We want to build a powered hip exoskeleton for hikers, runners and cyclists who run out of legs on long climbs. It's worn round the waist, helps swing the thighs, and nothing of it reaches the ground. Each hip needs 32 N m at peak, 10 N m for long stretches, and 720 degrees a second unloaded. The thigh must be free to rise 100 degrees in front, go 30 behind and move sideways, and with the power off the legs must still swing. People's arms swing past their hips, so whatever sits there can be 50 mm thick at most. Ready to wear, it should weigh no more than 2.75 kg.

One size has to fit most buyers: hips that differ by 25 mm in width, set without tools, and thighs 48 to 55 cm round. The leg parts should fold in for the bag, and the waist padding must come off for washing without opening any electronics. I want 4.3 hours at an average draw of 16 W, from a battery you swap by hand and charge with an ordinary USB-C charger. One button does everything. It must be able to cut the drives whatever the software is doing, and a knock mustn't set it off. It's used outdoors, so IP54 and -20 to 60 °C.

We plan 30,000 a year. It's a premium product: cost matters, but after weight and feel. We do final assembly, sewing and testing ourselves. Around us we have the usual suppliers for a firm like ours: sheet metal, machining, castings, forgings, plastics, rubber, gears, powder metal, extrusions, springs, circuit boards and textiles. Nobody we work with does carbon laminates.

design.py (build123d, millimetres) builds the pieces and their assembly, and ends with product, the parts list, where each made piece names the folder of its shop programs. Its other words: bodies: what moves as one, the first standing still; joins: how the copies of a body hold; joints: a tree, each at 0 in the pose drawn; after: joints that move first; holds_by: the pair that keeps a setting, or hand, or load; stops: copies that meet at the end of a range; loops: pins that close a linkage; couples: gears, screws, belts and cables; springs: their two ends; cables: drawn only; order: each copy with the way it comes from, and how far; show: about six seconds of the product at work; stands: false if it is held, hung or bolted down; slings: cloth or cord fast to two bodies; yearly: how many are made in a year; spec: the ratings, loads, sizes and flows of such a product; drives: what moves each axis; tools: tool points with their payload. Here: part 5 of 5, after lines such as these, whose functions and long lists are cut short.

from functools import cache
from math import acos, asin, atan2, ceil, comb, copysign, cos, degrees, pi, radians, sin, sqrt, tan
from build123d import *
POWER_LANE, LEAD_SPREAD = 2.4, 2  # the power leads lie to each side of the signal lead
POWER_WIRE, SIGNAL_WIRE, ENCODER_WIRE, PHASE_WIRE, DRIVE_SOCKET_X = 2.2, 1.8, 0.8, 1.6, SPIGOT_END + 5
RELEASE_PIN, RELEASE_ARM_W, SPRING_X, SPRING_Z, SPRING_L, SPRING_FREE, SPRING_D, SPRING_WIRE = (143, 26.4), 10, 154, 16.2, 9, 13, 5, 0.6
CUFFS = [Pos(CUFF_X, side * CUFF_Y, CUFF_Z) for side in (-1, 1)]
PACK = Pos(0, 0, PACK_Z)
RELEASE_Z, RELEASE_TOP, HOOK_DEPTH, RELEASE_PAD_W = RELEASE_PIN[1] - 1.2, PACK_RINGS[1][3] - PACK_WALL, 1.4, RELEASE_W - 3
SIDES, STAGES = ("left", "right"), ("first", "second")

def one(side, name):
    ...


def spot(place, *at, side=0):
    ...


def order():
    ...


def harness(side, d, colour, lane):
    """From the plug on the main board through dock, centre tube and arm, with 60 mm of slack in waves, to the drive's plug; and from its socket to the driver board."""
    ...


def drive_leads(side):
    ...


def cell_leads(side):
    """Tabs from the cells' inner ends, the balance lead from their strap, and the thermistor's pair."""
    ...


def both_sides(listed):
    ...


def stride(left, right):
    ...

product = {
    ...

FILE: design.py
    "springs": [{"copy": "Release spring-1", "from": ["battery", spot(PACK, SPRING_X, 0, SPRING_Z)], "to": ["release", spot(PACK, SPRING_X, 0, RELEASE_Z)]}],
    "drives": [{"joint": f"{name} hip", "by": [one(side, "Stator stack"), one(side, "Rotor ring")], "rated": 10, "peak": 32, "speed": 720, "brake": False} for side, name in enumerate(SIDES)],
    # Supply rails and signals
    #   Pack: four 21700 cells in series, 14.4 V 5 Ah, 56 A peak; tabs and balance leads end on the battery board (two 30 A fuses, 70 A protection switch, USB-C charger of 3.3 A with its lamp).
    #   Two thermistors lie on the cells, one for the protection switch and one for the charger. The mean draw is 1.1 A; the peak is for bursts.
    #   14.4 V, 28 A peak a side: battery socket, blades, the main board's power switch with its soft start, XT30 plug, red and black 16 AWG leads through the arm, a second plug in the drive's spigot, driver board.
    #   3.3 V, 0.5 A: a step-down converter on the main board (controller with radio, inertial unit, barometer); another on each driver board (controller, encoders, status lamps). All lie behind the power switch.
    #   Standby, 0.05 mA in the dock: the push-button latch that works the power switch, and the protection chip. Out of the dock that chip hibernates till the dock's loop or a charger wakes it.
    #   The USB controller is fed from the charger's VBUS only.
    #   Motors: wound for 0.045 N m/A, so through 18.8 to 1 the hips reach about 810 deg/s on 12 V before gear drag, and 40 A in the winding give 32 N m at 95 %.
    #   Each driver's bridge bears these 40 A, and the driver limits its draw from the pack to 28 A, which is 400 W.
    #   A three-phase bridge on each driver board, three enamelled leads of 2 mm2 to the winding. No brakes: without power the hips turn freely.
    #   When the pack takes no charge, each driver sees its rail rise and brakes through the shorted winding instead.
    #   Encoders: the rotor's is a chip on the driver board's underside, facing the shaft's magnet; the output's head has three leads (3.3 V, angle, ground) in a rigid sleeve to the driver board.
    #   Signal lead, three cores with a JST PH plug at each end: the CAN pair, and the key line. Each harness is a tested loom, and passes slide plug and tube with its plugs on.
    #   On the driver board, the signal lead ends in a JST SH plug of three poles and the encoder's in one of four, so that neither fits the other's socket;
    #   power and phase leads lie in plated slots of its edge, and are soldered from above.
    #   Stop: the sunk button on the right drive grounds the key line, which runs to both driver boards. After 0.2 s a delay and a latch on each board block its motor bridge with no controller between,
    #   until the power has been off. After switching on, the bridges stay blocked till the button is first let go.
    #   Held for a second, the button opens the power switch of both drives, again with no controller between, and the power latch keeps it open.
    #   A click only selects the assistance, and the drives run on.
    "cables": [*[run for side in (0, 1) for wire in ((POWER_WIRE, "red rubber", (2 * side - 1) * POWER_LANE), (SIGNAL_WIRE, "yellow rubber", 0), (POWER_WIRE, "black rubber", (1 - 2 * side) * POWER_LANE))
                 for run in harness(side, *wire)], *both_sides(drive_leads), *both_sides(cell_leads)],
    "order": order(),
    "show": [stride(28, -24), stride(-24, 28), stride(28, -24), stride(-24, 28), stride(75, -20), stride(-20, 75), stride(100, -26), stride(-26, 100),
             {"move": {"left hip": 0, "right hip": 0, "left side hinge": 20, "right side hinge": 20, "left cuff tilt": 8, "right cuff tilt": 8}, "seconds": 0.8},
             {"move": {"left side hinge": 0, "right side hinge": 0, "left cuff tilt": 0, "right cuff tilt": 0}, "seconds": 0.6}],
    "tools": [{"on": one(side, "Thigh plate"), "at": spot(CUFFS[side], 0, 0), "payload_kg": 0} for side in (0, 1)],  # 329 mm from the hip axis; the cuffs push on the thighs and carry no load
    "stands": False,
    "spec": {"grams": 2750, "volts": 14.4, "watts": 16, "run_hours": 4.3, "celsius": [-20, 60], "use": "outdoor",
             "ip": 54,  # drives and dock are sealed by gaskets; the battery drains, and the boards are varnished
             "loads": [{"joint": f"{name} hip", "newton_metres": 32} for name in SIDES]},
}
